**Kick-off memo: powered hand prosthesis, right, medium**

Orthopaedic clinics ask us for a five-digit myoelectric hand on its forearm socket, for adults who have lost a hand below the elbow. They fit it to the wearer and do the first repairs, so a technician must be able to change a finger with hand tools in 15 minutes. We plan 500 a year.

**Use**
- Each finger closes separately. The thumb moves under power between key grip and opposition, and must yield when knocked sideways.
- Full closing within 1.3 s. Pinch between thumb and index: 10.8 N, the weight of 1.1 kg.
- A grip holds when the battery fails, and draws nothing while it holds.
- Static limits: 90 kg hung on the hand, 32 kg on one finger close to its knuckle.
- One charge lasts a 12-hour day with 150 full grasps.
- Dry daily wear, with sweat inside the socket.

**Size and mass**
- Wrist face to middle fingertip: 200 mm at most. Palm without thumb: 90 mm wide at most.
- Hand with its half of the wrist coupling: under 550 g. Complete arm: under 950 g.

**Must fit**
- The quick-release wrist that clinics stock. The hand's half has a 6 mm pilot spigot and three M3 threads. The socket's half is 41 mm across, with four M3 threads on a 34 mm circle. Its contacts carry 6 A at 7.4 V.
- Two skin electrodes, 27 x 18 x 9.5 mm.
- The wearer's limb, which the clinic scans.

**Money and means**
Parts and labour should stay under 3,000 dollars an arm. We are a small precision-mechanics shop. We can pay for small moulds only, and only where a few hundred parts a year use them. One fitter builds each hand at the bench.

# The design

**What the hand has to carry**

Two kinds of load matter. The drives make the grip: 10.8 N at the fingertips. The static loads are far larger and come when nothing moves: 883 N along the hand, and 314 N on one finger. A strap on a finger lies about 12.6 mm from the knuckle axis, so it turns the knuckle with 314 x 12.6 = 3.96 N m. Whatever locks the finger must bear that.

**Where the finger motors go**

One motor for all fingers is light, but the fingers then cannot close separately. Four motors in the palm would keep the fingers slim, but each would pull its finger through the knuckle, and changing a finger would mean rigging that pull anew. I put a 10 mm gearmotor, 35 mm long, inside each finger's first segment. A finger is then a closed unit with one M3 screw and one plug. The price is 16 g of motor out in each finger.

The outer joint gets no motor. Four more would add 64 g to a hand estimated at 500 g, which breaks the 550 g limit. A cord bends that joint at 1.09 times the knuckle's angle, and a spring straightens it. The thumb's outer joint is locked by two dowels.

**Holding a grip without current**

A train that can run backwards needs current or a brake. At only 0.3 A each, five digits would empty a 1,300 mAh pack in 52 minutes, and the grip would still open when the pack failed. A worm stage locks itself. The motor turns the worm through a 1:1 mitre pair, and the worm walks round a toothed sector fixed in the palm, taking the finger along.

The worm has one start, module 0.6 and 7 mm pitch diameter. Its lead angle is atan(0.6/7) = 4.9°, which locks from a friction of about 0.08. With 25 teeth to the full circle, the worm reaches 7.5 + 7 + 0.6 = 15.1 mm from the knuckle axis, and the knuckle cover's inside is at 15.8 mm. Scaled to module 0.7 it would reach 17.6 mm, so the teeth have to gain strength another way. They are throated to wrap the worm, so that two or three share the load. The 3.96 N m make 528 N at the pitch line. I estimate 250 MPa in the most loaded tooth, still to be tested. Aluminium bronze, with a yield near 400 MPa, suits that and the hardened worm.

**Speed and pinch from one small motor**

The ratio is 64 x 1 x 25 = 1,600. At 77°/s the knuckle's 90° take 1.17 s, with the motor near 20,500 rpm. Only about 20% of the power arrives, which is mostly the cost of a locking worm.

The digit gives 0.49 N m without end, 0.98 N m while closing and 1.3 N m in short pulses. Because the outer joint bends too, an open index tip moves as if on a 120 mm arm: 1.3 / 0.12 = 10.8 N. The thumb is stiff and 80 mm long, so it needs 0.86 N m. The same pinch pulls the cord with up to 10.8 x 38.5 / 4.2 = 99 N. It is a doubled 0.8 mm UHMWPE cord.

**A thumb that yields**

The thumb hangs in a cradle that swings 95° about an axis along the hand. A sixth gearmotor, 256:1, drives it through a 24 to 48 tooth spur pair, with 0.38 N m at most. A rigid joint would pass every knock into these small teeth. So the cradle is clamped on a 7 mm drum of the large gear and slips at 0.6 N m. It has no position sensor. At each change of grip it first runs onto a stop, so a slip loses nothing.

**The frame and the blocks**

A milled 7075-T6 chassis carries the four finger blocks, the swing motor and the controller board. Knuckles sit 18.5 to 21 mm apart, which leaves at least 3.5 mm between 15 mm knuckle covers. Each block has a tongue in the chassis, so its screw clamps while the tongue locates.

Inside a digit, a steel bracket holds motor and worm and turns on a 3 mm spindle. It is metal injection moulded, since 2,500 a year pay for a mould and milling its limbs and slots would take many set-ups. It is then hardened, and its seats are ground.

**Few moulds, and none for the socket**

Index, middle and ring share one housing, one core and one sleeve shape. Their different reach comes from where the chassis puts the knuckles. That saves two sets of moulds and serves the cost aim. Housings and cores are PA6-GF30, fingertip sleeves are silicone, and the covers of palm, back and thumb gears are PC-ABS.

No two limbs are alike, so forearm shell and liner are printed in PA12 from the scan. A laminated shell would need a plaster form and handwork for every wearer. The liner's wings hang the arm on the elbow's condyles. An aluminium ring, keyed into the shell with resin, takes the wrist coupling.

**Leads and power**

Each digit motor's two thin leads run along the palm side of its tube, loop beside the knuckle axis and follow a groove in the block to the board. Silicone sleeves guard them at the metal edges. In the socket every lead plugs into a power board on a removable hatch, which also carries jack and main switch.

Electronics and electrodes draw 50 mA, or 600 mAh in 12 hours. A grasp and release takes 2.34 s at 5 A at the very most, so 150 need 488 mAh.

**Building and repair**

The fitter builds each digit complete, then joins chassis, thumb, wrist plate and coupling. The fingers slide on from the front with one screw each, followed by board and covers. To change a finger, the technician takes off the back shell (three screws), pulls one plug and undoes the finger's screw from the palm side.

**Check against the brief**

- Length: met, 177 of 200 mm. Palm width: met, 79 of 90 mm.
- Mass: estimated at 500 g for the hand and 830 g for the arm; to be weighed.
- Closing time: not shown. The 1.17 s of 1.3 s are without load; what the springs and a nearly empty pack add has to be worked out, then tested.
- Pinch: not shown. The 10.8 N with the index open and pulsed have nothing to spare, rest on the estimated 20% and leave out the cord's friction. The digit's torque must rise by that loss, once it is worked out; to be tested.
- Separate fingers and powered thumb: met, with a motor in each digit and one for the 95° swing. Yielding thumb: the 0.6 N m slip is to be tested. Against its end stops the thumb can't yield, and key grip lies 4° from one. This stays open: the stops have to give too.
- Grip without current: the worms lock while friction stays above 0.08; to be tested in grease. The thumb's swing has no lock but the friction of its 512:1 gearing; to be tested.
- 32 kg on a finger: to be tested. The finger's class 12.9 screw may see 4.1 kN against 4.9 kN, and the bronze flanks take this load only occasionally.
- 90 kg on the hand: to be tested. The shell's six screw holes see 883 / (6 x 3 x 2.3) = 21 MPa.
- Day on one charge: met by calculation with a new pack, 1,090 of 1,300 mAh. Not shown for one worn below 84%; for that, the true current of a grasp has to be measured.
- Finger change in 15 minutes: to be tested.
- Wrist coupling: met, with a 6 mm pilot bore, a 41 mm seat, three M3 screws and four on 34 mm, and 5 of 6 A. Electrodes: met, in 27 x 18 mm frames. Scanned limb: met, the liner follows the scan.
- Sweat: foam frames seal round the electrodes; to be tested in wear.
- 3,000 dollars: not costed; parts and labour must be priced before release. Shared digit parts, small moulds and the printed socket serve it.

I accept some weak spots. The hand has no seals, so it must stay out of water. Fingers have no position sensors, and the controller judges by current and time. The cord has no tensioner. One I do not accept: the fork of a fingertip has no reserve when a fully closed finger is pulsed against a fixed handle, and a wearer who holds on there could fall if it broke. Before release it must be made strong enough to bear the pulse and the wearer's pull together, with a reserve. That need is missed. First it has to be settled how hard a wearer may pull on one fingertip: each newton at the middle of its pad adds up to 38.5 / 4.2 = 9.2 N to the cord, and the pivots press on the fork accordingly. Then the fork's cheeks and material have to be worked out together with the cord, the pins and the housing's nylon barrel, since a stronger fork alone could just move the break to these. The model still shows the weak fork.

design.py (build123d, millimetres) builds the pieces and their assembly, and ends with product, the parts list, where each made piece names the folder of its shop programs. Its other words: bodies: what moves as one, the first standing still; joins: how the copies of a body hold; joints: a tree, each at 0 in the pose drawn; stops: copies that meet at the end of a range; couples: gears, screws, belts and cables; springs: their two ends; cables: drawn only; order: each copy with the way it comes from, and how far; show: about six seconds of the product at work; stands: false if it is held, hung or bolted down; mounted: what a wall, door or bench holds; yearly: how many are made in a year; spec: the ratings, loads, sizes and flows of such a product; drives: what moves each axis; tools: tool points with their payload; harnesses: wires and cables with their ends, holds and runs, cut to length. Part 1 of 3:

FILE: design.py
"""Five-digit myoelectric right hand, medium size, on its forearm socket."""
import functools
import itertools
import math

from build123d import *


# The hand: x from the wrist face to the fingers, y toward the thumb, z out of its back.
WRIST_HEIGHT = 52.3
KNUCKLES = {"index": (91, 31.5, 2), "middle": (95, 10.5, 1), "ring": (91, -9, -2), "little": (87.5, -27.5, -6)}
FINGERS = list(KNUCKLES)
DIGITS = FINGERS + ["thumb"]
OPEN, TRAVEL, CLOSED_BY, COUPLING = 20, 90, 85, 1.09  # an open finger leans 20 degrees toward the palm
TIP_OPEN = {"index": 7, "middle": 9, "ring": 9, "little": 2, "thumb": 0}  # set by the length of the tendon
SWING_Y, SWING_Z, SWING_TRAVEL, SWUNG_BY = 18, -10, 95, 4
THUMB_X, THUMB_OUT, THUMB_OPEN, THUMB_CLOSED_BY = 37, 19, 10, 24

# A digit: x along its tube from the knuckle axis, y along that axis, z out of its back.
TUBE_Z, LONG, SHORT = 14, 42, 34
MOTOR_D, MOTOR_L, GEARHEAD_L, MOTOR_X = 10, 35, 18, -3
NOSE_D, NOSE_PITCH, NOSE_L = 5.5, 0.5, 2  # threaded nose of the rotator's 10 mm planetary gearhead
PILOT_D, PILOT_L, FACE_SCREW_Y, FACE_THREAD = 4, 1.5, 3.75, 2.6  # a digit's gearhead has a pilot, and two M1.6 holes that clock its leads into the keel
MOTOR_WALL = 2
SHAFT_D, SHAFT_FLAT, SHAFT_L = 2, 0.75, 5.5
LEAD_X, LEAD_Y, LEAD_Z = 27, 1.8, 8.6  # where the leads leave the motor
MODULE, WHEEL_TEETH, PRESSURE, BACKLASH = 0.6, 25, 20, 0.02
WORM_PITCH_D, WORM_L, WORM_HUB_D, END_FLOAT = 7, 5.6, 4.2, 0.03
WORM_D, WORM_ROOT_D, LEAD = WORM_PITCH_D + 2 * MODULE, WORM_PITCH_D - 2.5 * MODULE, math.pi * MODULE
WHEEL_PITCH_R = MODULE * WHEEL_TEETH / 2
WORM_X = -WHEEL_PITCH_R - WORM_PITCH_D / 2
WHEEL_R, WHEEL_W, HUB_R, SECTOR = WHEEL_PITCH_R + MODULE, 4, 3, (15, 196)
RIM_R, THROAT_R = 8.5, 3  # the teeth rise to the rim on both sides of the throat
ROOT_W, ROOT_CLEARANCE, CROWNING = 0.4, 0.2 * MODULE, 0.005  # crowning keeps the load off the teeth's ends
TOOTH_SHIFT = 0.2  # what the bronze teeth gain in thickness from the hard worm's thread
GAP_ANGLES = [180 - OPEN - k * 360 / WHEEL_TEETH for k in range(-1, 8)]
RIM_END, THROAT_END = 180, 186  # between these angles the rim runs out toward the tail
ANCHOR_R, ANCHOR_ANGLE, ANCHOR_D, ANCHOR_RELIEF_R, ANCHOR_RELIEF = 6.5, 31, 1.6, 1.9, 0.8  # tendon eye
ANCHOR_RIM, ANCHOR_EDGE, ANCHOR_RUN_OUT = WHEEL_R - ANCHOR_R, 0.3, 1.2  # the tendon's hitch swings round the eye's chamfered rim
SPINDLE_D, SPINDLE_L, PRESS, LIGHT_PRESS, RUN, LEAD_IN = 3, 14.6, 0.02, 0.01, 0.03, 0.2
MITRE_MODULE, MITRE_TEETH, MITRE_R, MITRE_HUB_D = 0.5, 14, 3.8, 4.1
MITRE_TOE, MITRE_HEEL, MITRE_BACK = 2.5, 4.2, 5.7  # from the cones' apex
WORM_BORE, WORM_PRESS, JOURNAL_D, BUSH_BORE, BUSH_D, BUSH_FLANGE_D, BUSH_FLANGE = 3, 0.015, 2.995, 3.03, 4.4, 5.4, 0.5
BRACKET_HALF, SLOT_HALF, SLOT_X, SLOT_Z, CHEEK_TOP = 3.8, WHEEL_W / 2 + 0.1, -7.9, RIM_R, 8.8
LAND_Y, LAND_Z, LAND_STOCK = WHEEL_W / 2 + 0.02, 2.2, 0.12  # a ground land in each cheek centres the worm in the wheel's throat
LIMB_IN, LIMB_OUT, LIMB_X, WINDOW_X = 3.7, 5.7, -14.3, -6.7
WORM_HUB_L = 2 * (LIMB_IN - BUSH_FLANGE) - END_FLOAT  # ground to suit the bushes as pressed
PLATE_X, PLATE_T, PLATE_BOTTOM, TAB_Y, TAB_Z = 3, 1, 1, 6.3, (9.4, 11)
WEB = [(5.9, 11.5), (5.9, 15), (5.6, 16)]  # beside the gearhead, from its limb to the plate
POST_X, POST_Y, POST_Z, FLANGE_SCREW = 8.2, (2.1, 5.6), (2.35, 6.2), (6.2, 3.8)
LEAD_HOLE, LEAD_HOLE_D, SLEEVE_BORE, SLEEVE_L = (4.9, 7.6), 1.8, 1.3, 2
DOME_HALF, DOME_TOP, DOME_X, DOME_CORNER, DOME_ROUND, DOME_WALL = 7.5, 20.9, -17, 13.5, 7, 1.2
DOME_SCREW, DOME_BOSS_D, DOME_BOSS_Y = (-4.3, 0.5), 3.4, 6.2
FLANGE_X, FLANGE_END, FLANGE_HALF, FLANGE_FLOOR = PLATE_X + PLATE_T, 9.6, 7, 2.3
SHROUD_Z, SHROUD_RIDGE, SCALLOP_D = -0.6, 6.5, 3.4  # the flange rises round its screws' heads
BLEND_ROWS = [(FLANGE_END, 6.9, 0.35), (FLANGE_END + 0.5, 6.55, 0.1), (FLANGE_END + 1.6, 6.4, 0)]  # x, radius and drop
TUBE_R, TUBE_END_R, TUBE_WALL, KEEL_DROP, KEEL_LESS = 6.45, 6.1, 1.05, 3.5, 1.7
HEAD_R, HEAD_HALF, CHEEK_R, CHEEK_PLAY, HEAD_PLAY = 6.2, 5.75, 3.9, 0.15, 0.3  # a finger's tube ends in a barrel, which the fork's cheeks round off
KEY_X, KEY_T, KEY_Z, KEY_PLAY = 7.6, 1, 18.6, 0.04
SADDLE_R, SADDLE_END, SADDLE_Z = 5.7, 9.6, 15.8  # the bracket's half sleeve that the key passes
PIVOT_D, PIVOT_HEAD_D, PIVOT_HEAD, PIVOT_L, THUMB_PIVOT_Y = 2, 4.5, 1.55, 4, 6.15
PIVOT_PLAY = 0.1  # in a finger's reamed cheeks
ROLLER_AT, ROLLER_D, ROLLER_WAIST, ROLLER_L, ROLLER_LUG_D = (-7.5, -7.2), 2.5, 2.1, 3.8, 3.6  # from the middle joint
SPRING_PIN, PIN_D, SPRING_SLOT, SLOT_ROOF, THROAT_Z, BORE_END = (4.1, 1.9), 1, 3, 3.4, -4.9, -1.8
GUIDE_PIN, GUIDE_PIN_L = (-0.5, -4.4), 8  # the cord passes on its palm side, and so stays off the motor
CORD_PIN_D, LOOP_PIN_L, NYLON_PRESS = 1.5, 8, 0.05
SPRING_D, CORD_D = 2.5, 0.8
SPRING_WIRE, SPRING_COILS, SPRING_FREE, SPRING_TENSION = 0.3, 36, 15, 0.4  # free length inside the hooks, and the newtons wound in

# A tip: x from the middle joint. Rows are x, half width, palm side, back, fullness.
COVER_X, CHANNEL_END, GATE_ROOM = 11, 24, 0.8  # a stem stops short of its sleeve's end, which leaves room for the gate's scar
TENDON_PIN, TIP_SCREWS, TIP_SCREW_Y = (7.2, -1.6), [(15, -1.3), (19.5, -0.2)], 3.8
TENDON_PIN_D, TENDON_PIN_L, CORD_MOUTH = 2, 14, (10, 7.85)  # the cord runs over a flared mouth into the keel
LOOP_PIN, HOOK_PIN = (12.4, -1.2), (21, 1.9)  # for the cord's loop and the spring's far hook
FORK_HOLES = [(PIVOT_HEAD_D + PIVOT_PLAY, (0, 0)), (TENDON_PIN_D - PRESS, TENDON_PIN)]
SPRING_PLAY = 0.15  # under the roof of a finger's sleeve
FORK_ROWS = [(-4.5, 7.3, -7.5, 7.5, 3.6), (-1, 7.4, -7.3, 7.3, 3.6), (3, 7.4, -6.5, 6.3, 3.5), (7, 7.1, -5.9, 5.6, 3.2), (COVER_X, 5.9, -5.4, 5.3, 2.4)]
YOKE = [(3.2, CHEEK_R, 3.2), (6, 8)]  # the cheeks' back edge rises into the yoke
THROAT_ROWS = [(0, 5.8, 0.7), (4, 5.6, 0.6), (6.3, 4.5, 0.5), (8.3, 4.4, 0.4), (COVER_X + 0.5, 4.1, -2.7)]  # x, half width and roof of the room that tube and roller fold into
CHEEK_BEVEL = [(-10, 6.4), (3.2, 6.25), (6, 4.6)]  # x and half width of the bevel inside the cheeks' palm edges, which pass the tube when the tip is folded
LOCK_PINS, LOCK_PIN_L, THUMB_NOSE, THUMB_FORK_HALF, THUMB_FORK_R = [(5.6, -2.5), (5.6, 2.5)], 14, 2.8, 6.3, 5
TENON_ROWS = [(0, 4, 4.6), (8.4, 3.85, 4.45)]  # x, half width and half height of the thumb's tenon
THUMB_FORK_ROWS = [(-6, 7.4, -6.4, 6.4, 3.4), (0, 7.7, -6.6, 6.8, 3.6), (6, 7.6, -6.4, 6.9, 3), (COVER_X, 6.3, -6, 6.3, 2.5)]
THUMB_HEEL_ROWS = [(-5, 4.7, -8.4, -1, 3), (1, 6.2, -8, -1, 3), (COVER_X, 4, -5.8, -1, 2.2)]
STEM_ROOT = [(COVER_X, 4.5, -4, 4, 3), (20, 4.2, -3.3, 3.5, 2.7)]
STEM_ROWS = {  # each stem runs on under its pad, with 1 to 2 mm of rubber
    "long": [*STEM_ROOT, (28, 3.4, -3.2, 1.9, 2.5), (34, 3, -3.8, 0, 2.4), (39, 2.8, -4.9, -1.5, 2.4), (42.5, 1.9, -4, -2.4, 2.2)],
    "short": [*STEM_ROOT, (25, 3.5, -2.9, 2.6, 2.5), (29, 3, -2.7, 1.3, 2.4), (33, 2.7, -2.9, 0.3, 2.4), (36, 1.8, -1.9, -0.4, 2.2)],
    "thumb": [*STEM_ROOT, (27, 3.8, -3.3, 2.3, 2.7), (32, 3.5, -3.3, 1.1, 2.5), (36, 3.2, -3, 0.7, 2.5), (40, 2.1, -1.3, 0.2, 2.2)]}
TIP_ROWS = {  # a finger's sleeve has a waist, and swells a little at its last knuckle
    "long": [FORK_ROWS[-1], (14, 5.5, -5.1, 5, 2.3), (17.5, 5.3, -4.7, 4.7, 2.3), (21, 5.2, -4.5, 4.6, 2.3), (25, 5.1, -4.5, 4.7, 2.2), (29, 5, -4.6, 4.7, 2.2),
             (32.5, 4.6, -5.1, 3.7, 2.2), (36, 4.5, -6.1, 2.5, 2.2), (39.5, 4.5, -7.3, 1, 2.2), (42.7, 3.7, -7.3, -0.7, 2.1), (45, 1.2, -5.1, -2.9, 2)],
    "short": [FORK_ROWS[-1], (13.5, 5.5, -5.1, 5, 2.3), (16, 5.3, -4.8, 4.8, 2.3), (19, 5.2, -4.5, 4.7, 2.3), (22, 5.1, -4.3, 4.8, 2.2), (25, 5, -4.2, 5, 2.2),
              (28, 4.6, -4.1, 4.3, 2.2), (31, 4.4, -4.4, 3.4, 2.2), (34, 4.3, -5, 2.4, 2.2), (36.7, 3.5, -4.8, 1.2, 2.1), (38.5, 1.2, -2.6, -0.6, 2)],
    "thumb": [THUMB_FORK_ROWS[-1], (12.3, 6.2, -5.9, 6.2, 2.5), (16, 6.1, -5.8, 6, 2.4), (21, 5.8, -5.5, 5.6, 2.3), (25, 5.6, -5.4, 5.3, 2.3), (28.5, 5.4, -5.3, 5, 2.3),
              (31.5, 5.2, -5.3, 4.6, 2.2), (34.5, 5.1, -5.4, 4.2, 2.2), (38, 4.9, -5.5, 3.6, 2.2), (41, 3.9, -4.7, 2.5, 2.1), (43, 1.2, -2.1, 0.3, 2)]}
PAD_L, PAD_ANGLE, NAIL_L, NAIL_ANGLE = 14, 27, 11, {"long": 21, "short": 17, "thumb": 10}

# A knuckle block: x toward the finger from the knuckle axis.
BLOCK_HALF, BLOCK_TOP, BLOCK_CROWN, BLOCK_ROUND, SEAM_X = 7, 3, -9, 5, -24
NOSE_X = -2.55  # a closed digit stops here, on the heads of its flange screws
BLOCK_NOSE = [(-12.6, BLOCK_TOP), (NOSE_X, -2.7), (NOSE_X, -5.2), (-7.5, BLOCK_CROWN)]
POCKET_X, POCKET_HALF, POCKET_FLOOR = -17.2, 5.8, -3  # room for the worm; an open digit's bracket stops on the floor
SEAT_X, HEEL_X, HEEL_Z, CROSS_SCREW, CROSS_SEAT = -10.5, -14.5, -6.2, (-7.2, -5.6), 3.8
GROOVE_Y, GROOVE_W, GROOVE_FLOOR = 4.6, 1.7, 0.6  # for the motor leads
TONGUE_X, TONGUE_W, TONGUE_FLOOR, LUG_X, DIGIT_SCREW_X, DIGIT_SCREW_SEAT = -32, 8, -4.5, -33, -28.3, -7.4
THUMB_LEAN = OPEN - THUMB_OPEN

# The thumb's cradle: x as the hand's, y from the swing axis toward the thumb.
BAR_FACE, BAR_BACK, BAR_WAIST, CLAMP_X, CLAMP_TOP, EYE_X, EYE_R = -3, -7, 5, (13.8, 18.6), 7.5, (50.5, 53.9), 5
CLAMP_SCREW, CLAMP_SLIT, DRUM_D, DRUM_RUN_OUT = (16.2, 5.3), 0.8, 7, 1
DISC_BORE, DISC_D, DISC_T, DISC_H, DISCS = 2.2, 5, 0.4, 0.53, 3  # conical washers DIN 6796, 0.6 high when free
SWING_HEAD_D, SWING_HEAD = 5.5, 1.5
FOOT_SCREWS, CRADLE_LEAD = [(44.5, -3.3), (44.5, 3.3)], (39.2, -GROOVE_Y)
GUARD_Z, GUARD_T, GUARD_HOLE_D = -8, 2, 4.5
GUARD = [(22.5, 18), (37.5, 21.5), (42, -2), (42, BAR_BACK), (29.5, BAR_BACK), (29.5, -2), (22, 3.5)]
GUARD_HOLES = [(27.5, 14.8), (34, 16.2), (29.3, 8), (35.7, 9.7), (37.3, 3.2)]
GUARD_SCREWS, GUARD_THREAD = [(32, -4.8), (36.5, -4.8)], 3.7
SPUR_MODULE, GEAR_TEETH, PINION_TEETH, GEAR_X = 0.5, 48, 24, (7, 10)
ROTATOR_X, ROTATOR_Y, ROTATOR_Z, ROTATOR_L = 12.5, 3.6, 0.8, 38
BOSS_R, CAP_END, CAP_CREASE, CAP_WALL, CAP_SCREW = 14.2, 13.5, 8.5, 1.2, (16.3, 6.6)

# Wrist plate and chassis.
WRIST_T, WRIST_R, WINDOW_Y, WINDOW_Z = 5.5, 20.2, (-6.5, 6.5), (9, 16)  # the plug of the wrist leads passes the window
COUPLING_SCREWS = [(10.5, 10.5), (-10.5, 10.5), (-10, -11)]
CHASSIS_SCREWS = [(-8.5, 3.5), (-13, -4), (-3.5, -8.5)]
DOWELS, DOWEL_D, DOWEL_L = [(-14.2, 2), (1.2, -9.7)], 2, 6  # they set the swing's gear mesh and bearing line
BEAM_Z, BEAM_BEHIND, RIB_Y, RIB_Z, DECK_TOP, FOOT_END, FOOT_BOTTOM = (0, 5), 4, (-12, -5), (-7.5, 7), -5.4, 15, -12
BRIDGE_Z = {n: KNUCKLES[n][2] + BLOCK_CROWN + BLOCK_ROUND for n in ("ring", "middle")}  # underside of the bridge on that lug's little-finger side
GUSSET_X, GUSSET_Y, GUSSET_R, GUSSET_END = 46, -1.5, 4, 7  # from the spine round the rotator to the middle lug
SWING_POST_X, SWING_POST_HALF, SWING_POST_BOTTOM = (54.5, 58.5), 2.95, -15
STOP_X, STOP_Z = 58, -3.65  # a lug on the cradle meets the post at both ends of the swing
BOARD_Z, BOARD_T, BOARD_SCREWS = 8, 1, [(20, -9), (46.5, -9), (46.5, 20.5)]
BOARD = [(16.5, -21), (33, -27), (50, -27), (50, 31.5), (35, 31.5), (16.5, 23.5)]
BOARD_PLUGS = {"J1": (27.5, 0, 180), "J2": (19.7, -16, -90), "J3": (46.8, -23, 90), "J4": (46.8, -3, 90), "J5": (46.8, 3, 90), "J6": (46.8, 14, 90),
               "J7": (46.8, 27.5, 90), "J8": (19.7, 18, -90)}  # x, y and turn
BOARD_THREAD, CHASSIS_THREAD, SHELL_THREAD = 6.3, 6.6, 5.8
FLOOR_X, FLOOR_Y, FLOOR_Z, FLOOR_SLOT_X, FLOOR_SLOTS, FLOOR_SLOT_W = 37, (9.5, 33), 2.5, (45.5, 52.5), (13.2, 27.5), 3.4
PALM_SCREW, PALM_SEAT, PALM_PEG = (27.5, 1), -12.6, (52, -7.5)

# Covers. Rows are x, the two edges in y, width and height of the shoulders, four crest heights, depth of the valleys.
SEAM_Z, SHELL_WALL, DRAFT = -9, 1.5, 1
SHELL_ROWS = [(0, -22.6, 22.6, 13, 9, (20.8, 22.3, 22.3, 20.8), 0), (9, -24.2, 25, 13.5, 10, (20.6, 22.1, 22.1, 20.7), 0),
              (18, -27, 28.6, 14, 11, (20, 21.5, 21.7, 20.4), 0), (27, -30, 32.2, 14.5, 12, (19.7, 21.5, 22, 20.9), 0),
              (36, -32.6, 35.4, 14.7, 12.6, (19.4, 21.8, 22.7, 21.9), 0), (45, -34.8, 38, 14.5, 12.8, (19.1, 22.2, 23.6, 23.3), 0),
              (54, -36.4, 40, 14, 12.6, (18.8, 22.5, 24.4, 24.6), 0), (63, -37.3, 41.1, 13, 12, (18.3, 22.4, 24.8, 25.4), 0),
              (72, -37.6, 41.6, 11.5, 11, (17.7, 21.9, 24.7, 25.6), 0.6), (81, -37.6, 41.6, 10.3, 10, (17.7, 21.6, 24.5, 25.7), 2.6),
              (90, -37.6, 41.6, 10.1, 9.6, (17.7, 21.9, 24.8, 25.9), 4.7), (99, -37.6, 41.6, 10.1, 9.6, (15, 20.5, 24.6, 24.7), 5.2),
              (108, -37.6, 41.6, 10.1, 9.6, (9, 15.5, 21, 20), 5.2)]
VALLEY = [0.06, 0.25, 0.6, 1, 0.6, 0.25, 0.06]  # shares of its depth, from one crest to the next
SHOULDER = [0, 20, 39, 55, 68, 78, 85]  # angles of the points on a shoulder
HOOD_LIP = 4  # ahead of the knuckle axis, square to the open finger
WEB_AHEAD, WEB_T, WEB_PLAY = 1, 1, 0.6  # a web hangs from each valley and closes the gap between two knuckles
THUMB_NOTCH = [(-10, -1), (50, -1), (54, -7.5), (60, -7.5), (74, -1), (120, -1)]
SHELL_SCREWS, SHELL_BOSS_D = [(57.5, -19.8, 17), (63.5, 24.3, 21.5)], 5
CUFF_SCREW_X, CUFF_SCREW_TOP = 2.9, 22.2
LABEL, LABEL_DEPTH = (11, 38, -8, 10), 0.3
PALM_ROWS = [(0, -22.6, 22.6, 13, 9.5, (21.8, 22.4, 22.4, 21.8), 0), (9, -24.2, 25, 14, 11, (22.7, 23, 22.8, 22), 0),
             (18, -27, 28.6, 15, 12, (22, 21.6, 20.4, 18.6), 0), (27, -30, 32.2, 13.5, 9.8, (19.4, 18.4, 16.2, 13.4), 0),
             (36, -32.6, 35.4, 11.5, 7.8, (17.1, 15.6, 12.8, 10), 0), (45, -34.8, 38, 9, 6.4, (15.7, 13.3, 10.4, 9), 0),
             (54, -36.4, 40, 7, 5.4, (14.8, 11.6, 9, 8.5), 0), (63, -37.3, 41.1, 6, 5, (14.4, 10.8, 8.5, 8.5), 0),
             (72, -37.6, 41.6, 6, 5, (14.3, 10.6, 8.4, 8.4), 0)]
PALM_EDGE = [(-1, 6), (14, 6), (14, 5.2), (36, 5.2), (42, 2.8), (66.5, 2.8)]  # cut away for the thumb
SWITCH_AT, SWITCH_LEAN, SWITCH_THROW = (12.5, -14.3, -19), 22, 2

# Wrist coupling and socket. Rows are x, half width, half height.
NECK_D, NECK_L, PLUG_D, PLUG_END, CUP_D, CUP_END = 39, 3.5, 33, -19, 41, -23
WRIST_TURN = 330  # by hand, either way from notch to notch; turned further, the coupling lets the hand go
RING_D, RING_FRONT, RING_END, RING_BORE, RING_SCREW_R = 47, -3, -26, 24, 17
RING_GROOVES, RING_GROOVE_W, RING_GROOVE_D = (-10, -18), 2, 45  # keys for the resin
FOREARM_ROWS = [(-3.5, 26.1, 26), (-30, 26.2, 26), (-60, 28, 27.5), (-100, 33, 31), (-150, 38.5, 36), (-185, 40.3, 38.1), (-210, 41, 39)]
# The limb, as scanned from the wearer, with a fourth number where it rises to the upper arm. It narrows from 72 to 60 mm above the condyles
LIMB_ROWS = [(-116.5, 6.5, 6), (-121, 14.5, 14), (-132, 21, 20.5), (-155, 25, 24.5), (-180, 29, 28), (-210, 33, 31),
             (-226, 36, 33, 2), (-238, 34, 33, 6), (-248, 30, 33, 11), (-256, 33, 35, 15)]
TRIM_LINE = [(-214, 60), (-214, 22, 4), (-240, 34, 10), (-254, 28, 10), (-254, 2, 15), (-224, -22, 15), (-222, -60)]  # a wing on each side
BRIM_RELIEF = [(-214, 25.4), (-222, 24.8), (-240, 22.2), (-256, 22.2)]  # x and half width of the cut that blunts the wings' upper edges
SOCKET_WALL, BRIM, COLLAR_ROWS = 2.5, 6, [(-212, 40.8, 38.8), (-219, 35.5, 32.5)]
SOCKET_SCREW_ROW, SOCKET_SCREW_ANGLES, INSERT_D, INSERT_L, INSERT_BOSS_D = FOREARM_ROWS[-2], range(0, 360, 60), 4, 4, 9
ELECTRODE, ELECTRODE_X, ELECTRODE_Y, ELECTRODE_LEAN = (27, 9.5, 18), -155, 24, 7
MOUNT_Y, MOUNT_RIM, MOUNT_T = 2.8, 3, 2  # the foam frame round an electrode, from its face
BATTERY, BATTERY_X, BATTERY_Z = (68, 35, 12), -74, 5
HATCH_X, HATCH_HALF, HATCH_PLAY, LEDGE, LEDGE_T = (-133, -46), 18, 0.25, 3, 2  # on the underside
LEDGE_TOP = (-25, -12)  # z of the flats on the ledge's two edges, at the rear and in front
HATCH_SCREWS, HATCH_OPENING = [(-51, -26.2), (-128, -33)], (-123.5, -55.5)  # x and z of their seats
JACK_X, JACK_SEAT, MAIN_SWITCH_AT = -115, -31, (-92, 0, -28.5)
POWER_X, POWER_Z, POWER_L, POWER_HALF, POWER_T, POWER_HOLES = -107, -19.5, 44, 13, 1.2, [(28.3, -9.5), (3.8, 9.5)]

PITCH = {1.6: 0.35, 2: 0.4, 3: 0.5, NOSE_D: NOSE_PITCH}
LOW = (Align.CENTER, Align.CENTER, Align.MIN)
HIGH = (Align.CENTER, Align.CENTER, Align.MAX)
SIDE = Plane.XZ


def polar(r, angle):
    return r * math.cos(math.radians(angle)), r * math.sin(math.radians(angle))


def tan(angle):
    return math.tan(math.radians(angle))


def across(x):
    return Plane.YZ.offset(x)


def boss(d, start, end, mode=Mode.ADD):
    """A round feature from one point to another."""
    way = Vector(end) - Vector(start)
    with Locations(Plane(start, z_dir=way)):
        Cylinder(d / 2, way.length, align=LOW, mode=mode)


def bore(d, start, end):
    boss(d, start, end, Mode.SUBTRACT)


def taper(d0, d1, start, end, mode=Mode.SUBTRACT):
    """A countersink, or a boss or hole with draft."""
    way = Vector(end) - Vector(start)
    with Locations(Plane(start, z_dir=way)):
        Cone(d0 / 2, d1 / 2, way.length, align=LOW, mode=mode)


def lead_in(d, at, way, size=LEAD_IN):
    """A chamfer at the mouth of a hole."""
    taper(d + 2 * size, d - 0.6, at, Vector(at) + Vector(way) * (size + 0.3))


def tapped(d, at, way, depth):
    """A blind thread, with its core drilled two pitches deeper."""
    bore(d, at, Vector(at) + Vector(way) * depth)
    bore(d - PITCH[d], at, Vector(at) + Vector(way) * (depth + 2 * PITCH[d]))


def pad(xs, ys, zs, mode=Mode.ADD):
    """A square feature between two values on each axis."""
    with Locations((sum(xs) / 2, sum(ys) / 2, sum(zs) / 2)):
        Box(abs(xs[1] - xs[0]), abs(ys[1] - ys[0]), abs(zs[1] - zs[0]), mode=mode)


def outline(plane, corners):
    """A sketch through corners (u, v), or (u, v, radius) where they are rounded."""
    points = [c[:2] for c in corners]
    turn = sum(a[0] * b[1] - a[1] * b[0] for a, b in zip(points, points[1:] + points[:1]))
    with BuildSketch() as sketch:
        Polygon(*(points if turn > 0 else points[::-1]), align=None)
        for u, v, radius in (c for c in corners if len(c) == 3):
            fillet(sketch.vertices().sort_by_distance((u, v, 0))[0], radius)
    return plane * sketch.sketch.face()


def rounded(plane, us, vs, radius):
    return outline(plane, [(us[0], vs[0], radius), (us[1], vs[0], radius), (us[1], vs[1], radius), (us[0], vs[1], radius)])


def oval(x, half, z0, z1, fullness):
    """A section across x; fullness 2 is an ellipse, 4 nearly square."""
    reach = lambda c, s: (abs(c) ** fullness + abs(s) ** fullness) ** (-1 / fullness)
    spokes = [polar(1, 15 * k) for k in range(25)]
    points = [(x, half * c * reach(c, s), (z0 + z1) / 2 + (z1 - z0) / 2 * s * reach(c, s)) for c, s in spokes]
    ways = [Vector(0, -half * s, (z1 - z0) / 2 * c) * math.radians(15) for c, s in spokes]
    return Face(Wire([Edge.make_spline(points[k:k + 7], [ways[k], ways[k + 6]], parameters=list(range(7)), scale=False) for k in range(0, 24, 6)]))


def arch(x, half, bottom, top, corner):
    """A digit's section at the knuckle: round on the back, square on the palm side."""
    with BuildSketch() as sketch:
        with BuildLine():
            Polyline((-half, top - half), (-half, bottom), (half, bottom), (half, top - half))
            ThreePointArc((half, top - half), (0, top), (-half, top - half))
        make_face()
        fillet(sketch.vertices().group_by(Axis.Y)[0], corner)
    return across(x) * sketch.sketch.face()


def egg(x, r):
    """The tube's section: round the motor, with a keel for tendon and leads."""
    keel, lean = r - KEEL_LESS, -math.degrees(math.asin(KEEL_LESS / KEEL_DROP))
    (y0, z0), (y1, z1) = polar(r, lean), polar(keel, lean)
    z0, z1 = TUBE_Z + z0, TUBE_Z - KEEL_DROP + z1
    with BuildSketch() as sketch:
        with BuildLine():
            ThreePointArc((y0, z0), (0, TUBE_Z + r), (-y0, z0))
            Line((-y0, z0), (-y1, z1))
            ThreePointArc((-y1, z1), (0, TUBE_Z - KEEL_DROP - keel), (y1, z1))
            Line((y1, z1), (y0, z0))
        make_face()
    return across(x) * sketch.sketch.face()


def flank(module, teeth, backlash):
    """Radius, and half the angle of the gap between two involute teeth, at root, pitch circle and past the tip."""
    pitch = module * teeth / 2
    base = pitch * math.cos(math.radians(PRESSURE))
    involute = lambda r: math.tan(a := math.acos(min(base / r, 1))) - a
    half = (math.pi * module / 2 + backlash) / (2 * pitch) - involute(pitch)
    return [(r, math.degrees(half + involute(r))) for r in (pitch - 1.25 * module, pitch, pitch + 1.1 * module)]


def tooth_gaps(side, angles):
    """A sketch of the gaps with that flank, one at each angle."""
    with BuildSketch() as sketch:
        for angle in angles:
            right, left = [polar(r, angle - a) for r, a in side], [polar(r, angle + a) for r, a in side]
            with BuildLine():
                ThreePointArc(*right)
                Line(right[-1], left[-1])
                ThreePointArc(*left[::-1])
                Line(left[0], right[0])
            make_face()
    return sketch.sketch


# ---------------------------------------------------------------- digits

def block_body(rear):
    """What finger and thumb blocks share: crown, nose, worm pocket, wheel seat and lead groove."""
    with BuildPart() as block:
        section = [(-BLOCK_HALF, BLOCK_TOP), (-BLOCK_HALF, BLOCK_CROWN, BLOCK_ROUND), (BLOCK_HALF, BLOCK_CROWN, BLOCK_ROUND), (BLOCK_HALF, BLOCK_TOP)]
        extrude(outline(across(0), section), -LUG_X, dir=(-1, 0, 0))
        extrude(outline(SIDE, BLOCK_NOSE + rear), BLOCK_HALF, both=True, mode=Mode.INTERSECT)
        extrude(rounded(Plane.XY.offset(POCKET_FLOOR), (POCKET_X, 5), (-POCKET_HALF, POCKET_HALF), 1.3), 10, mode=Mode.SUBTRACT)
        extrude(rounded(Plane.XY.offset(HEEL_Z), (HEEL_X - 1.5, 5), (-WHEEL_W / 2, WHEEL_W / 2), 1.3), 10, mode=Mode.SUBTRACT)
        pad((SEAT_X, 0), (-WHEEL_W / 2, WHEEL_W / 2), (BLOCK_CROWN, 0), Mode.SUBTRACT)
        pad((LUG_X, POCKET_X + 2), (GROOVE_Y - GROOVE_W / 2, GROOVE_Y + GROOVE_W / 2), (GROOVE_FLOOR, BLOCK_TOP), Mode.SUBTRACT)
        x, z = CROSS_SCREW
        bore(1.6, (x, 0, z), (x, -BLOCK_HALF, z))
        bore(1.7, (x, 0, z), (x, BLOCK_HALF, z))
        bore(3.2, (x, CROSS_SEAT, z), (x, BLOCK_HALF, z))
    return block.part


def make_knuckle_block():
    with BuildPart() as block:
        add(block_body([(SEAM_X, BLOCK_CROWN), (SEAM_X, BLOCK_TOP)]))
        half = TONGUE_W / 2 - RUN
        extrude(outline(Plane.XY.offset(TONGUE_FLOOR), [(SEAM_X, -half - 1.6), (SEAM_X, -half, 1.3), (TONGUE_X, -half, 3), (TONGUE_X, half, 3), (SEAM_X, half, 1.3),
                                                        (SEAM_X, half + 1.6), (SEAM_X + 1, half + 1.6), (SEAM_X + 1, -half - 1.6)]), GROOVE_FLOOR - TONGUE_FLOOR)
        bore(3, (DIGIT_SCREW_X, 0, TONGUE_FLOOR), (DIGIT_SCREW_X, 0, BLOCK_TOP))
    return block.part


def thumb_foot(z):
    """x of the thumb block's slanted foot at that height."""
    return (BAR_FACE - THUMB_OUT) / math.cos(math.radians(THUMB_LEAN)) + z * tan(THUMB_LEAN)


THUMB_SEAT = Plane((THUMB_X, THUMB_OUT, 0), (0, 1, 0), (-1, 0, 0)).location * Rot(0, -THUMB_LEAN, 0)
FOOT_HOLES = [(THUMB_SEAT.inverse() * Pos(x, BAR_FACE, z)).position for x, z in FOOT_SCREWS]
FOOT_WAY, FOOT_THREAD = (polar(1, THUMB_LEAN)[0], 0, -polar(1, THUMB_LEAN)[1]), 3.7


def make_thumb_block():
    with BuildPart() as block:
        add(block_body([(thumb_foot(z), z) for z in (BLOCK_CROWN, BLOCK_TOP)]))
        for at in FOOT_HOLES:
            tapped(2, at, FOOT_WAY, FOOT_THREAD)
    return block.part


def anchor_rim(y, offset=0):
    """The edge round the tendon's eye, in the plane y."""
    start = SECTOR[0] + math.degrees(math.asin(ANCHOR_RIM / ANCHOR_R))
    with BuildLine() as rim:
        arc = CenterArc(polar(ANCHOR_R, start), ANCHOR_RIM + offset, start, SECTOR[0] - 90 - start)
        PolarLine(arc @ 1, ANCHOR_RUN_OUT, SECTOR[0] + 180)
    return SIDE.offset(-y) * rim.wire()


def wheel_blank():
    """The sector before its teeth are cut, with the tail that the block clamps and the eye for the tendon."""
    top, bottom = POCKET_FLOOR - 0.1, BLOCK_CROWN + 0.3
    neck = (-math.sqrt(WHEEL_R ** 2 - top ** 2), top)
    with BuildPart() as wheel:
        with BuildSketch(SIDE) as side:
            with BuildLine():
                ThreePointArc(polar(WHEEL_R, SECTOR[0]), (0, WHEEL_R), neck)
                Polyline(neck, (HEEL_X, top), (HEEL_X, HEEL_Z), (SEAT_X, HEEL_Z), (SEAT_X, bottom), (-7, bottom), polar(HUB_R, -56))
                ThreePointArc(polar(HUB_R, -56), (HUB_R, 0), polar(HUB_R, SECTOR[0]))
                Line(polar(HUB_R, SECTOR[0]), polar(WHEEL_R, SECTOR[0]))
            make_face()
            for corner in (neck, polar(HUB_R, SECTOR[0])):
                fillet(side.vertices().sort_by_distance((*corner, 0))[0], 0.8)
            fillet(side.vertices().sort_by_distance((*polar(WHEEL_R, SECTOR[0]), 0))[0], ANCHOR_RIM)
            with BuildLine():
                rim = CenterArc((0, 0), RIM_R, GAP_ANGLES[-1], RIM_END - GAP_ANGLES[-1])
                Polyline(rim @ 1, polar(WHEEL_R, THROAT_END), (0, 0), rim @ 0)
            make_face()
            with Locations((SEAT_X - 0.5, HEEL_Z - 0.5)):
                Circle(0.85, mode=Mode.SUBTRACT)
        extrude(amount=WHEEL_W / 2 - 0.01, both=True)
        eye = polar(ANCHOR_R, ANCHOR_ANGLE)
        for d, (x, z) in ((SPINDLE_D - PRESS, (0, 0)), (1.65, CROSS_SCREW), (ANCHOR_D, eye)):
            bore(d, (x, -WHEEL_W, z), (x, WHEEL_W, z))
        for s in (-1, 1):
            floor = s * (WHEEL_W / 2 - ANCHOR_RELIEF)
            bore(2 * ANCHOR_RELIEF_R, (eye[0], floor, eye[1]), (eye[0], s * WHEEL_W, eye[1]))
            pad((eye[0] - ANCHOR_RELIEF_R, WHEEL_R), (floor, s * WHEEL_W), (0, eye[1]), Mode.SUBTRACT)
            lead_in(ANCHOR_D, (eye[0], floor, eye[1]), (0, -s, 0), 2 * LEAD_IN)
            edge = anchor_rim(floor)
            sweep(outline(Plane(edge @ 0, (0, 1, 0), edge % 0), [polar(ANCHOR_EDGE, a) for a in range(0, 360, 90)]), edge, mode=Mode.SUBTRACT)
        lead_in(SPINDLE_D, (0, WHEEL_W / 2, 0), (0, -1, 0))
    return wheel.part


def worm_gap(d):
    """Width of the worm's groove at that diameter."""
    return LEAD / 2 + TOOTH_SHIFT + BACKLASH + (d - WORM_PITCH_D) * tan(PRESSURE)


def wheel_flank(y, side):
    """In the plane y, points of the flank that the worm's thread rolls on, from the working depth to beyond the rim."""
    working, points = math.sqrt((WORM_PITCH_D / 2) ** 2 - y ** 2) + MODULE, []
    play = BACKLASH + CROWNING * (2 * y / WHEEL_W) ** 2
    for k in range(6):
        depth = working + (-WORM_X - RIM_R - working) * k / 5  # under the worm's axis
        r, height = math.hypot(depth, y), -WORM_X - depth
        thread_x = side * ((LEAD - worm_gap(2 * r)) / 2 + play) + LEAD * math.atan2(y, depth) / math.tau
        slope = side * tan(PRESSURE) * depth / r + LEAD * y / r ** 2 / math.tau
        contact_x = (WHEEL_PITCH_R - height) / slope  # here the thread's normal meets the pitch line
        x, z = polar(math.hypot(height, contact_x), math.degrees(math.atan2(height, contact_x) + (contact_x - thread_x) / WHEEL_PITCH_R))
        points.append((x, y, z))
    return points


def wheel_gap(y):
    """The section in the plane y of a gap that opens toward +z."""
    right, left = wheel_flank(y, 1), wheel_flank(y, -1)
    middle, root = (right[0][0] + left[0][0]) / 2, -WORM_X - math.sqrt((WORM_D / 2 + ROOT_CLEARANCE) ** 2 - y ** 2)
    with BuildLine() as section:
        for points in (right, left[::-1]):
            add(Edge.make_spline(points, parameters=list(range(len(points)))))
        Line(right[-1], left[-1])
        Polyline(left[0], (middle - ROOT_W / 2, y, root), (middle + ROOT_W / 2, y, root), right[0])
    return Face(section.wire())


WHEEL_GAPS = [Rot(0, 90 - angle, 0) for angle in GAP_ANGLES]


def make_worm_wheel():
    """Of drawn CuAl10Ni5Fe4 R740. Its throated teeth wrap the worm, and two or three at a time bear on it across their width."""
    with BuildPart() as gap:  # thread-milled, with a flat root where a worm hob leaves a round one
        loft([wheel_gap(k * (WHEEL_W + 0.2) / 6) for k in range(-3, 4)])
    with BuildPart() as wheel:
        add(wheel_blank())
        with BuildSketch(Plane.XY.rotated((0, 180 - THROAT_END, 0))):
            with Locations((-WHEEL_R - THROAT_R, 0)):
                Circle(THROAT_R)
        revolve(axis=Axis.Y, revolution_arc=THROAT_END - GAP_ANGLES[-1], mode=Mode.SUBTRACT)
        with Locations(*WHEEL_GAPS):
            add(gap.part, mode=Mode.SUBTRACT)
    return wheel.part


def make_worm():
    section = outline(SIDE, [(d / 2, s * worm_gap(d) / 2) for d, s in ((WORM_ROOT_D, -1), (WORM_D + 0.2, -1), (WORM_D + 0.2, 1), (WORM_ROOT_D, 1))])
    with BuildPart() as groove:
        sweep(section, Edge.make_helix(LEAD, LEAD, WORM_PITCH_D / 2), is_frenet=True)
    with BuildPart() as worm:
        Cylinder(WORM_D / 2, WORM_L, rotation=(0, 0, 90))
        for turn in range(-3, 2):
            with Locations((0, 0, (turn + 0.5) * LEAD)):
                add(groove.part, mode=Mode.SUBTRACT)
        Cylinder(WORM_HUB_D / 2, WORM_HUB_L)
        Hole(WORM_BORE / 2)
        lead_in(WORM_BORE, (0, 0, -WORM_HUB_L / 2), (0, 0, 1))
    return worm.part


def make_worm_shaft():
    """Only the seat between its journals grips. A flat ram presses it until it is flush with the lower limb."""
    with BuildPart() as shaft:
        boss(JOURNAL_D, (0, 0, -LIMB_OUT), (0, 0, TUBE_Z - MITRE_BACK))
        boss(SHAFT_D - RUN, (0, 0, 0), (0, 0, TUBE_Z - MITRE_TOE))
        chamfer(shaft.edges().filter_by(GeomType.CIRCLE).group_by(SortBy.RADIUS)[-1], LEAD_IN)
        boss(WORM_BORE + WORM_PRESS, (0, 0, -WORM_L / 2), (0, 0, WORM_L / 2))
        pad((SHAFT_FLAT, SHAFT_D), (-SHAFT_D, SHAFT_D), (TUBE_Z - MITRE_BACK, TUBE_Z), Mode.SUBTRACT)
    return shaft.part


def make_worm_bush():
    with BuildPart() as bush:
        Cylinder((BUSH_D + PRESS) / 2, LIMB_OUT - LIMB_IN, align=LOW)
        chamfer(bush.edges().sort_by(Axis.Z)[-1], 0.2)
        Cylinder(BUSH_FLANGE_D / 2, BUSH_FLANGE, align=HIGH)
        Hole(BUSH_BORE / 2)
    return bush.part


def d_hole(plane):
    """The hole for a 2 mm shaft with a flat."""
    with BuildSketch() as sketch:
        Circle(SHAFT_D / 2)
        with Locations((SHAFT_FLAT + 0.02, 0)):
            Rectangle(SHAFT_D, SHAFT_D, align=(Align.MIN, Align.CENTER), mode=Mode.SUBTRACT)
    return plane * sketch.sketch.face()


def make_mitre_gear():
    """The apex of its cones is the origin; the teeth are those of the spur gear on the back cone."""
    cone = MITRE_MODULE * MITRE_TEETH / math.sqrt(2)
    slope = lambda r: tan(45 + math.degrees(math.atan(r / cone - 1)))
    side = flank(MITRE_MODULE, MITRE_TEETH * math.sqrt(2), 2 * BACKLASH)
    tip = slope(cone + MITRE_MODULE)
    with BuildPart() as gear:
        revolve(outline(SIDE, [(0, MITRE_TOE), (tip * MITRE_TOE, MITRE_TOE), (MITRE_R, MITRE_R / tip), (MITRE_R + 0.02, MITRE_HEEL),
                               (MITRE_HUB_D / 2 + 0.03, MITRE_HEEL), (MITRE_HUB_D / 2, MITRE_BACK), (0, MITRE_BACK)]), Axis.Z)
        with BuildPart(mode=Mode.PRIVATE) as gap:
            loft([Plane.XY.offset(h) * tooth_gaps([(h * slope(r), a * math.sqrt(2)) for r, a in side], [180 / MITRE_TEETH]).face()
                  for h in (MITRE_TOE - 0.1, MITRE_HEEL + 0.1)], ruled=True)
        with PolarLocations(0, MITRE_TEETH):
            add(gap.part, mode=Mode.SUBTRACT)
        extrude(d_hole(Plane.XY), MITRE_BACK, mode=Mode.SUBTRACT)
        lead_in(SHAFT_D, (0, 0, MITRE_BACK), (0, 0, -1), LEAD_IN / 2)
    return gear.part


def bracket_room():
    """The slot for the wheel with its two lands, and the ways through the plate for gearhead and leads."""
    with BuildPart() as room:
        extrude(rounded(across(SLOT_X), (-SLOT_HALF, SLOT_HALF), (-10, SLOT_Z + 1.6), 1.6), FLANGE_X - SLOT_X)
        for s in (-1, 1):
            pad((SLOT_X, FLANGE_X), (s * (LAND_Y - LAND_STOCK), s * SLOT_HALF), (-LAND_Z, LAND_Z), Mode.SUBTRACT)
        boss(MOTOR_D + 0.1, (MOTOR_X, 0, TUBE_Z), (SADDLE_END, 0, TUBE_Z))
        boss(LEAD_HOLE_D, (PLATE_X, *LEAD_HOLE), (FLANGE_X, *LEAD_HOLE))
    return room.part


def saddle(grow=0):
    with BuildPart() as form:
        boss(2 * (SADDLE_R + grow), (FLANGE_X, 0, TUBE_Z), (SADDLE_END + 2 * grow, 0, TUBE_Z))
        split(bisect_by=Plane.XY.offset(SADDLE_Z - grow))
    return form.part


def key_slot():
    pad((KEY_X - KEY_PLAY, KEY_X + KEY_T + KEY_PLAY), (-10, 10), (KEY_Z, 25), Mode.SUBTRACT)


def bracket_blank():
    """Three limbs: one carries the gearhead, two hold the worm. Its plate shows between dome and tube."""
    wall_top = TUBE_Z + 4.1
    with BuildPart() as bracket:
        with BuildSketch(SIDE):
            add(outline(Plane.XY, [(PLATE_X, 0), (PLATE_X, CHEEK_TOP), (MOTOR_X, CHEEK_TOP), (MOTOR_X, wall_top), (MOTOR_X - MOTOR_WALL, wall_top),
                                   (MOTOR_X - MOTOR_WALL, CHEEK_TOP - 0.6, 1.3), (SLOT_X, LIMB_OUT, 1.3), (LIMB_X, LIMB_OUT), (LIMB_X, LIMB_IN), (WINDOW_X, LIMB_IN, 1.3),
                                   (WINDOW_X, -LIMB_IN, 1.3), (LIMB_X, -LIMB_IN), (LIMB_X, -LIMB_OUT), (-7, -LIMB_OUT), polar(HUB_R, -70)]))
            Circle(HUB_R)
            add(rounded(Plane.XY, (MOTOR_X, PLATE_X), (CHEEK_TOP - 1.3, DOME_TOP), 1.3), mode=Mode.SUBTRACT)
        extrude(amount=BRACKET_HALF, both=True)
        web = [(BRACKET_HALF, CHEEK_TOP - 0.1), *WEB]
        extrude(outline(across(MOTOR_X - MOTOR_WALL), web + [(-y, z) for y, z in web[::-1]]), PLATE_X - MOTOR_X + MOTOR_WALL)
        extrude(arch(PLATE_X, DOME_HALF, PLATE_BOTTOM, DOME_TOP, 1.5), PLATE_T, dir=(1, 0, 0))
        for s in (-1, 1):
            pad((FLANGE_X, POST_X), [s * y for y in POST_Y], POST_Z)
            pad((PLATE_X, FLANGE_X), (s * TAB_Y, s * DOME_HALF), TAB_Z, Mode.SUBTRACT)
        add(saddle())
        key_slot()
        x, z = DOME_SCREW
        boss(DOME_BOSS_D, (x, 0, z), (x, -DOME_BOSS_Y, z))
        add(bracket_room(), mode=Mode.SUBTRACT)
    return bracket.part


def make_gear_bracket():
    with BuildPart() as bracket:
        add(bracket_blank())
        pad((SLOT_X, FLANGE_X), (-LAND_Y, LAND_Y), (-LAND_Z, LAND_Z), Mode.SUBTRACT)
        for s in (-1, 1):
            bore(1.6, (FLANGE_SCREW[0], s * FLANGE_SCREW[1], 0), (FLANGE_SCREW[0], s * FLANGE_SCREW[1], CHEEK_TOP))
        x, z = DOME_SCREW
        bore(1.6, (x, 0, z), (x, -DOME_BOSS_Y, z))
        for d, y in ((PILOT_D, 0), (1.7, -FACE_SCREW_Y), (1.7, FACE_SCREW_Y)):
            bore(d, (MOTOR_X, y, TUBE_Z), (MOTOR_X - MOTOR_WALL, y, TUBE_Z))
        bore(SPINDLE_D + RUN, (0, -DOME_HALF, 0), (0, DOME_HALF, 0))
        lead_in(SPINDLE_D, (0, BRACKET_HALF, 0), (0, -1, 0))
        bore(BUSH_D, (WORM_X, 0, -LIMB_OUT), (WORM_X, 0, LIMB_OUT))
    return bracket.part

def dome(wall):
    """The knuckle's outer form, or the room that lies a wall inside it."""
    with BuildPart() as form:
        with BuildSketch(across(PLATE_X)):
            with Locations((0, DOME_TOP - wall)):
                Rectangle(2 * (DOME_HALF - wall), 30, align=(Align.CENTER, Align.MAX))
        extrude(amount=DOME_X + wall - PLATE_X, taper=0.6)
        fillet(form.edges().filter_by(Axis.Y).sort_by_distance((DOME_X, 0, DOME_TOP))[0], DOME_CORNER - wall)
        fillet([e for e in form.edges() if abs(e.center().Y) > 1 and e.center().X < PLATE_X - 0.1 and e.center().Z > -5], DOME_ROUND - wall)
    return form.part


def dome_limits():
    """The knuckle cover's side view: an ear round the spindle, from which its lower edge rises to the rear."""
    with BuildPart() as limits:
        with BuildSketch(SIDE):
            add(outline(Plane.XY, [(PLATE_X, 0), (PLATE_X, 25), (DOME_X - 1, 25), (DOME_X - 1, 0.1), polar(HUB_R, -100)]))
            Circle(HUB_R)
        extrude(amount=10, both=True)
    return limits.part


def knuckle_cover_blank():
    with BuildPart() as cover:
        add(dome(0))
        add(dome(DOME_WALL), mode=Mode.SUBTRACT)
        add(dome_limits(), mode=Mode.INTERSECT)
    return cover.part


def make_knuckle_cover():
    with BuildPart() as cover:
        add(knuckle_cover_blank())
        bore(SPINDLE_D + 0.1, (0, -10, 0), (0, 10, 0))
        x, z = DOME_SCREW
        bore(1.7, (x, 0, z), (x, -10, z))
        taper(3.3, 1.7, (x, -DOME_HALF, z), (x, 0.8 - DOME_HALF, z))
    return cover.part


def housing_room(length, finger):
    """The bore for the motor, the pockets for the bracket's posts and half sleeve, and the hollow of the thumb's tenon."""
    with BuildPart() as room:
        loft([egg(FLANGE_X, TUBE_R - TUBE_WALL), egg(length + BORE_END, TUBE_END_R - TUBE_WALL)])
        loft([rounded(across(x), (-half, half), (FLANGE_FLOOR, top), 0.4) for x, half, top in ((FLANGE_X, 5.95, 10.1), (POST_X + 0.3, 5.85, 10))])
        add(saddle(0.06))
        x, z = CORD_MOUTH
        taper(3.3, 1.6, (POST_X, 0, z), (x + 0.7, 0, z), Mode.ADD)
        if not finger:
            loft([rounded(across(length + x), (-w, w), (TUBE_Z - h, TUBE_Z + h), 0.8) for x, w, h in ((BORE_END, 1.4, 3.5), (TENON_ROWS[1][0] - 1.2, 1.2, 3.3))])
    return room.part


def tenon(grow=0):
    with BuildPart() as form:
        loft([rounded(across(x + 2 * grow), (-w - grow, w + grow), (-h - grow, h + grow), 1.5) for x, w, h in TENON_ROWS])
    return form.part


def nose_room():
    """From the middle joint: the slot for the spring, and the window for cord and roller."""
    with BuildPart() as room:
        extrude(outline(SIDE, [(0.6, SLOT_ROOF, 1), (-0.6, -5), (-0.6, -12), (30, -12), (30, SLOT_ROOF + 0.5)]), SPRING_SLOT / 2, both=True)
        pad((ROLLER_AT[0] - 2.2, 30), (-ROLLER_L / 2 - 0.2, ROLLER_L / 2 + 0.2), (-12, GUIDE_PIN[1]))
    return room.part


def scallops():
    """The seats of the flange screws, open toward the fingertip."""
    (x, y), r = FLANGE_SCREW, SCALLOP_D / 2
    with BuildPart() as room:
        for s in (-1, 1):
            corners = [(x - r, s * y - r, r - 0.1), (FLANGE_END, s * y - r - 0.1), (FLANGE_END, s * y + r + 0.1), (x - r, s * y + r, r - 0.1)]
            extrude(outline(Plane.XY.offset(PLATE_BOTTOM), corners), -4)
    return room.part


def head_plan(play=0):
    """Half the section of the barrel at a finger's middle joint, from its axis forward."""
    half, rim = HEAD_HALF + play, CHEEK_R + play
    with BuildSketch() as sketch:
        with BuildLine():
            Polyline((rim, half), (0, half), (0, -half), (rim, -half))
            ThreePointArc((rim, -half), (HEAD_R + play, 0), (rim, half))
        make_face()
    return sketch.sketch.face()


def pivot_y(finger):
    return HEAD_HALF if finger else THUMB_PIVOT_Y


def housing_blank(length, finger):
    joint = Vector(length, 0, TUBE_Z)
    with BuildPart() as tube:
        loft([arch(FLANGE_X, DOME_HALF, SHROUD_Z, DOME_TOP, 1.2), arch(FLANGE_END, FLANGE_HALF, SHROUD_Z, DOME_TOP - 0.3, 1.2)])
        extrude(outline(SIDE, [(FLANGE_X, PLATE_BOTTOM), (SHROUD_RIDGE, SHROUD_Z), (FLANGE_X, SHROUD_Z)]), 10, both=True, mode=Mode.SUBTRACT)
        add(scallops(), mode=Mode.SUBTRACT)
        for s in (-1, 1):
            pad((PLATE_X + 0.1, FLANGE_X), (s * (TAB_Y + 0.1), s * DOME_HALF), (TAB_Z[0] + 0.1, TAB_Z[1] - 0.1))
        loft([Pos(0, 0, -drop) * egg(x, r) for x, r, drop in BLEND_ROWS] + [egg(length, TUBE_END_R)], ruled=True)
        extrude(outline(SIDE.shift_origin(joint), [(-5.2, THROAT_Z), (10, THROAT_Z), (10, -TUBE_Z), (-7, -TUBE_Z)]), 10, both=True, mode=Mode.SUBTRACT)
        if finger:
            revolve(Pos(joint) * head_plan(), Axis(joint, (0, 1, 0)))
            for s in (-1, 1):  # the cheeks lie in these seats
                taper(2 * (CHEEK_R + 2 * HEAD_PLAY), 2 * (CHEEK_R + 1), joint + (0, s * HEAD_HALF, 0), joint + (0, s * TUBE_R, 0))
            x, z = length + ROLLER_AT[0], TUBE_Z + ROLLER_AT[1]
            boss(ROLLER_LUG_D, (x, -4, z), (x, 4, z))
            add(Pos(joint) * nose_room(), mode=Mode.SUBTRACT)
            for x, z in (ROLLER_AT, SPRING_PIN):
                bore(PIN_D - LIGHT_PRESS, joint + (x, -10, z), joint + (x, 10, z))
        else:
            with BuildSketch(Plane.XY.offset(TUBE_Z)):
                with Locations((length, 0)):
                    Ellipse(THUMB_NOSE, TUBE_END_R - 0.05)
                    Rectangle(10, 10, align=(Align.MIN, Align.MIN), mode=Mode.INTERSECT)
            revolve(axis=Axis(joint, (1, 0, 0)))
            pad((length - 1, length + 10), (-10, 10), (0, TUBE_Z + THROAT_Z), Mode.SUBTRACT)
            boss(PIVOT_HEAD_D + 1, joint - (0, THUMB_PIVOT_Y, 0), joint + (0, THUMB_PIVOT_Y, 0))
            add(Pos(joint) * tenon())
        add(housing_room(length, finger), mode=Mode.SUBTRACT)
        key_slot()
    return tube.part


def cross_holes(finger):
    """Diameter and place of the holes that are drilled across a housing's end."""
    return [(PIVOT_D, (0, 0))] + ([(CORD_PIN_D - NYLON_PRESS, GUIDE_PIN)] if finger else [(TENDON_PIN_D - PRESS, at) for at in LOCK_PINS])


def housing(length, finger=True):
    with BuildPart() as tube:
        add(housing_blank(length, finger))
        for d, (x, z) in cross_holes(finger):
            bore(d, (length + x, -10, TUBE_Z + z), (length + x, 10, TUBE_Z + z))
        for s in (-1, 1):
            bore(1.7, (FLANGE_SCREW[0], s * FLANGE_SCREW[1], 0), (FLANGE_SCREW[0], s * FLANGE_SCREW[1], POST_Z[1]))
    return tube.part


def make_finger_housing():
    return housing(LONG)


def make_little_housing():
    return housing(SHORT)


def make_thumb_housing():
    return housing(LONG, finger=False)


KEY_R = 7.1
KEY_CENTRE = DOME_TOP - 0.25 - KEY_R - KEY_Z


def make_motor_key():
    """A cotter through the tube and the bracket's half sleeve: it ties the back of the tube, as the two screws tie its palm side."""
    with BuildPart() as key:
        with BuildSketch():
            with Locations((0, KEY_CENTRE)):
                Circle(KEY_R)
            Rectangle(9, 5, align=(Align.CENTER, Align.MIN), mode=Mode.INTERSECT)
            with Locations((0, TUBE_Z - KEY_Z)):
                Circle(MOTOR_D / 2 + 0.15, mode=Mode.SUBTRACT)
        extrude(amount=KEY_T)
    return key.part


def fork_room(finger):
    """The room between the cheeks. A finger's hugs the barrel, and its channel is open on the back, so that cord and spring are hooked in view; the thumb has a socket for the tenon."""
    with BuildPart() as room:
        if finger:
            half = HEAD_HALF + CHEEK_PLAY
            revolve(head_plan(HEAD_PLAY), Axis((0, 0, 0), (0, -1, 0)), 90)
            extrude(head_plan(HEAD_PLAY), 10, dir=(0, 0, -1))
            pad((-10, 0), (-10, 10), (-10, 10))
            extrude(outline(Plane.XY, [(-10, -half - 0.1), (10, 0.1 - half), (10, half - 0.1), (-10, half + 0.1)]), 10, both=True, mode=Mode.INTERSECT)
            loft([rounded(across(x), (-w, w), (-10, top), 1) for x, w, top in THROAT_ROWS], ruled=True)
            loft([outline(across(x), [(-w, -CHEEK_R - 0.1), (w, -CHEEK_R - 0.1), (w - 0.7, -2), (0.7 - w, -2)]) for x, w in CHEEK_BEVEL], ruled=True)
            loft([rounded(across(x), (-w, w), (0, 10), 0.5) for x, w in ((0, 1.65), (CHANNEL_END, 1.4))])
        else:
            depth, half, floor = THUMB_NOSE + 0.4, THUMB_FORK_HALF, THROAT_Z - 0.1
            extrude(outline(Plane.XY.offset(floor), [(-10, -half - 0.15), (depth, 0.05 - half, 0.5), (depth, half - 0.05, 0.5), (-10, half + 0.15)]), 10 - floor)
            add(tenon(0.05))
        loft([rounded(across(x), (-w, w), (z0, z1), 1) for x, w, z0, z1 in ((0, 2.3, -4, 3.4), (CHANNEL_END, 1.9, -1.9, 0.8))])
    return room.part


def stem(kind):
    with BuildPart() as form:
        loft([oval(*row) for row in STEM_ROWS[kind]], ruled=True)
    return form.part


def core_blank(kind):
    finger, past = kind != "thumb", COVER_X + 1
    with BuildPart() as core:
        loft([oval(*row) for row in (FORK_ROWS if finger else THUMB_FORK_ROWS)])
        with BuildSketch(SIDE):
            if finger:
                Circle(CHEEK_R)
                add(outline(Plane.XY, [(0, CHEEK_R), *YOKE, (past, YOKE[-1][1]), (past, -CHEEK_R), (0, -CHEEK_R)]))
            else:
                Circle(THUMB_FORK_R)
                add(outline(Plane.XY, [polar(THUMB_FORK_R, 115), polar(THUMB_FORK_R, -105), (past, -8.4), (past, 11.1)]))
        extrude(amount=10, both=True, mode=Mode.INTERSECT)
        if not finger:
            loft([oval(*row) for row in THUMB_HEEL_ROWS])
        add(stem(kind))
        split(bisect_by=across(STEM_ROWS[kind][-1][0] - GATE_ROOM), keep=Keep.BOTTOM)
        add(fork_room(finger), mode=Mode.SUBTRACT)
        holes = [(CORD_PIN_D - LIGHT_PRESS, LOOP_PIN), (PIN_D - LIGHT_PRESS, HOOK_PIN)] if finger else [(PIVOT_HEAD_D + 0.2, (0, 0))]
        for d, (x, z) in holes:
            bore(d, (x, -10, z), (x, 10, z))
        for x, z in TIP_SCREWS:
            bore(1.3, (x, 10, z), (x, -10, z))
            bore(3.4, (x, TIP_SCREW_Y, z), (x, 10, z))
        if finger:  # the first screw's seat opens into the mouth of the loop pin's hole
            x, z = LOOP_PIN
            pad((x, TIP_SCREWS[0][0]), (TIP_SCREW_Y, 10), (z - 0.7, z + 0.7), Mode.SUBTRACT)
    return core.part


def finger_core(kind):
    """The holes for pivots and tendon pin are drilled and reamed from the solid, so that no weld line crosses a cheek."""
    with BuildPart() as core:
        add(core_blank(kind))
        for d, (x, z) in FORK_HOLES:
            bore(d, (x, -10, z), (x, 10, z))
    return core.part


def make_tip_core():
    return finger_core("long")


def make_little_tip_core():
    return finger_core("short")


def make_thumb_tip_core():
    """Two dowels, pressed through core and tenon, make the thumb one stiff piece."""
    with BuildPart() as core:
        add(core_blank("thumb"))
        for x, z in LOCK_PINS:
            bore(TENDON_PIN_D - PRESS, (x, -10, z), (x, 10, z))
    return core.part


def sleeve_room(kind):
    """A sleeve's hollow: the stem, and in a finger a groove for the spring, which rises out of its channel as the joint bends."""
    with BuildPart() as room:
        add(stem(kind))
        if kind != "thumb":
            hook = Vector(HOOK_PIN[0], 0, HOOK_PIN[1])
            rise = math.degrees(math.asin(math.hypot(*SPRING_PIN) / hook.length) - math.asin(hook.Z / hook.length))
            x, z = polar(hook.length, 180 - rise)
            boss(SPRING_D + 2 * SPRING_PLAY, hook, hook + (x, 0, z))
    return room.part
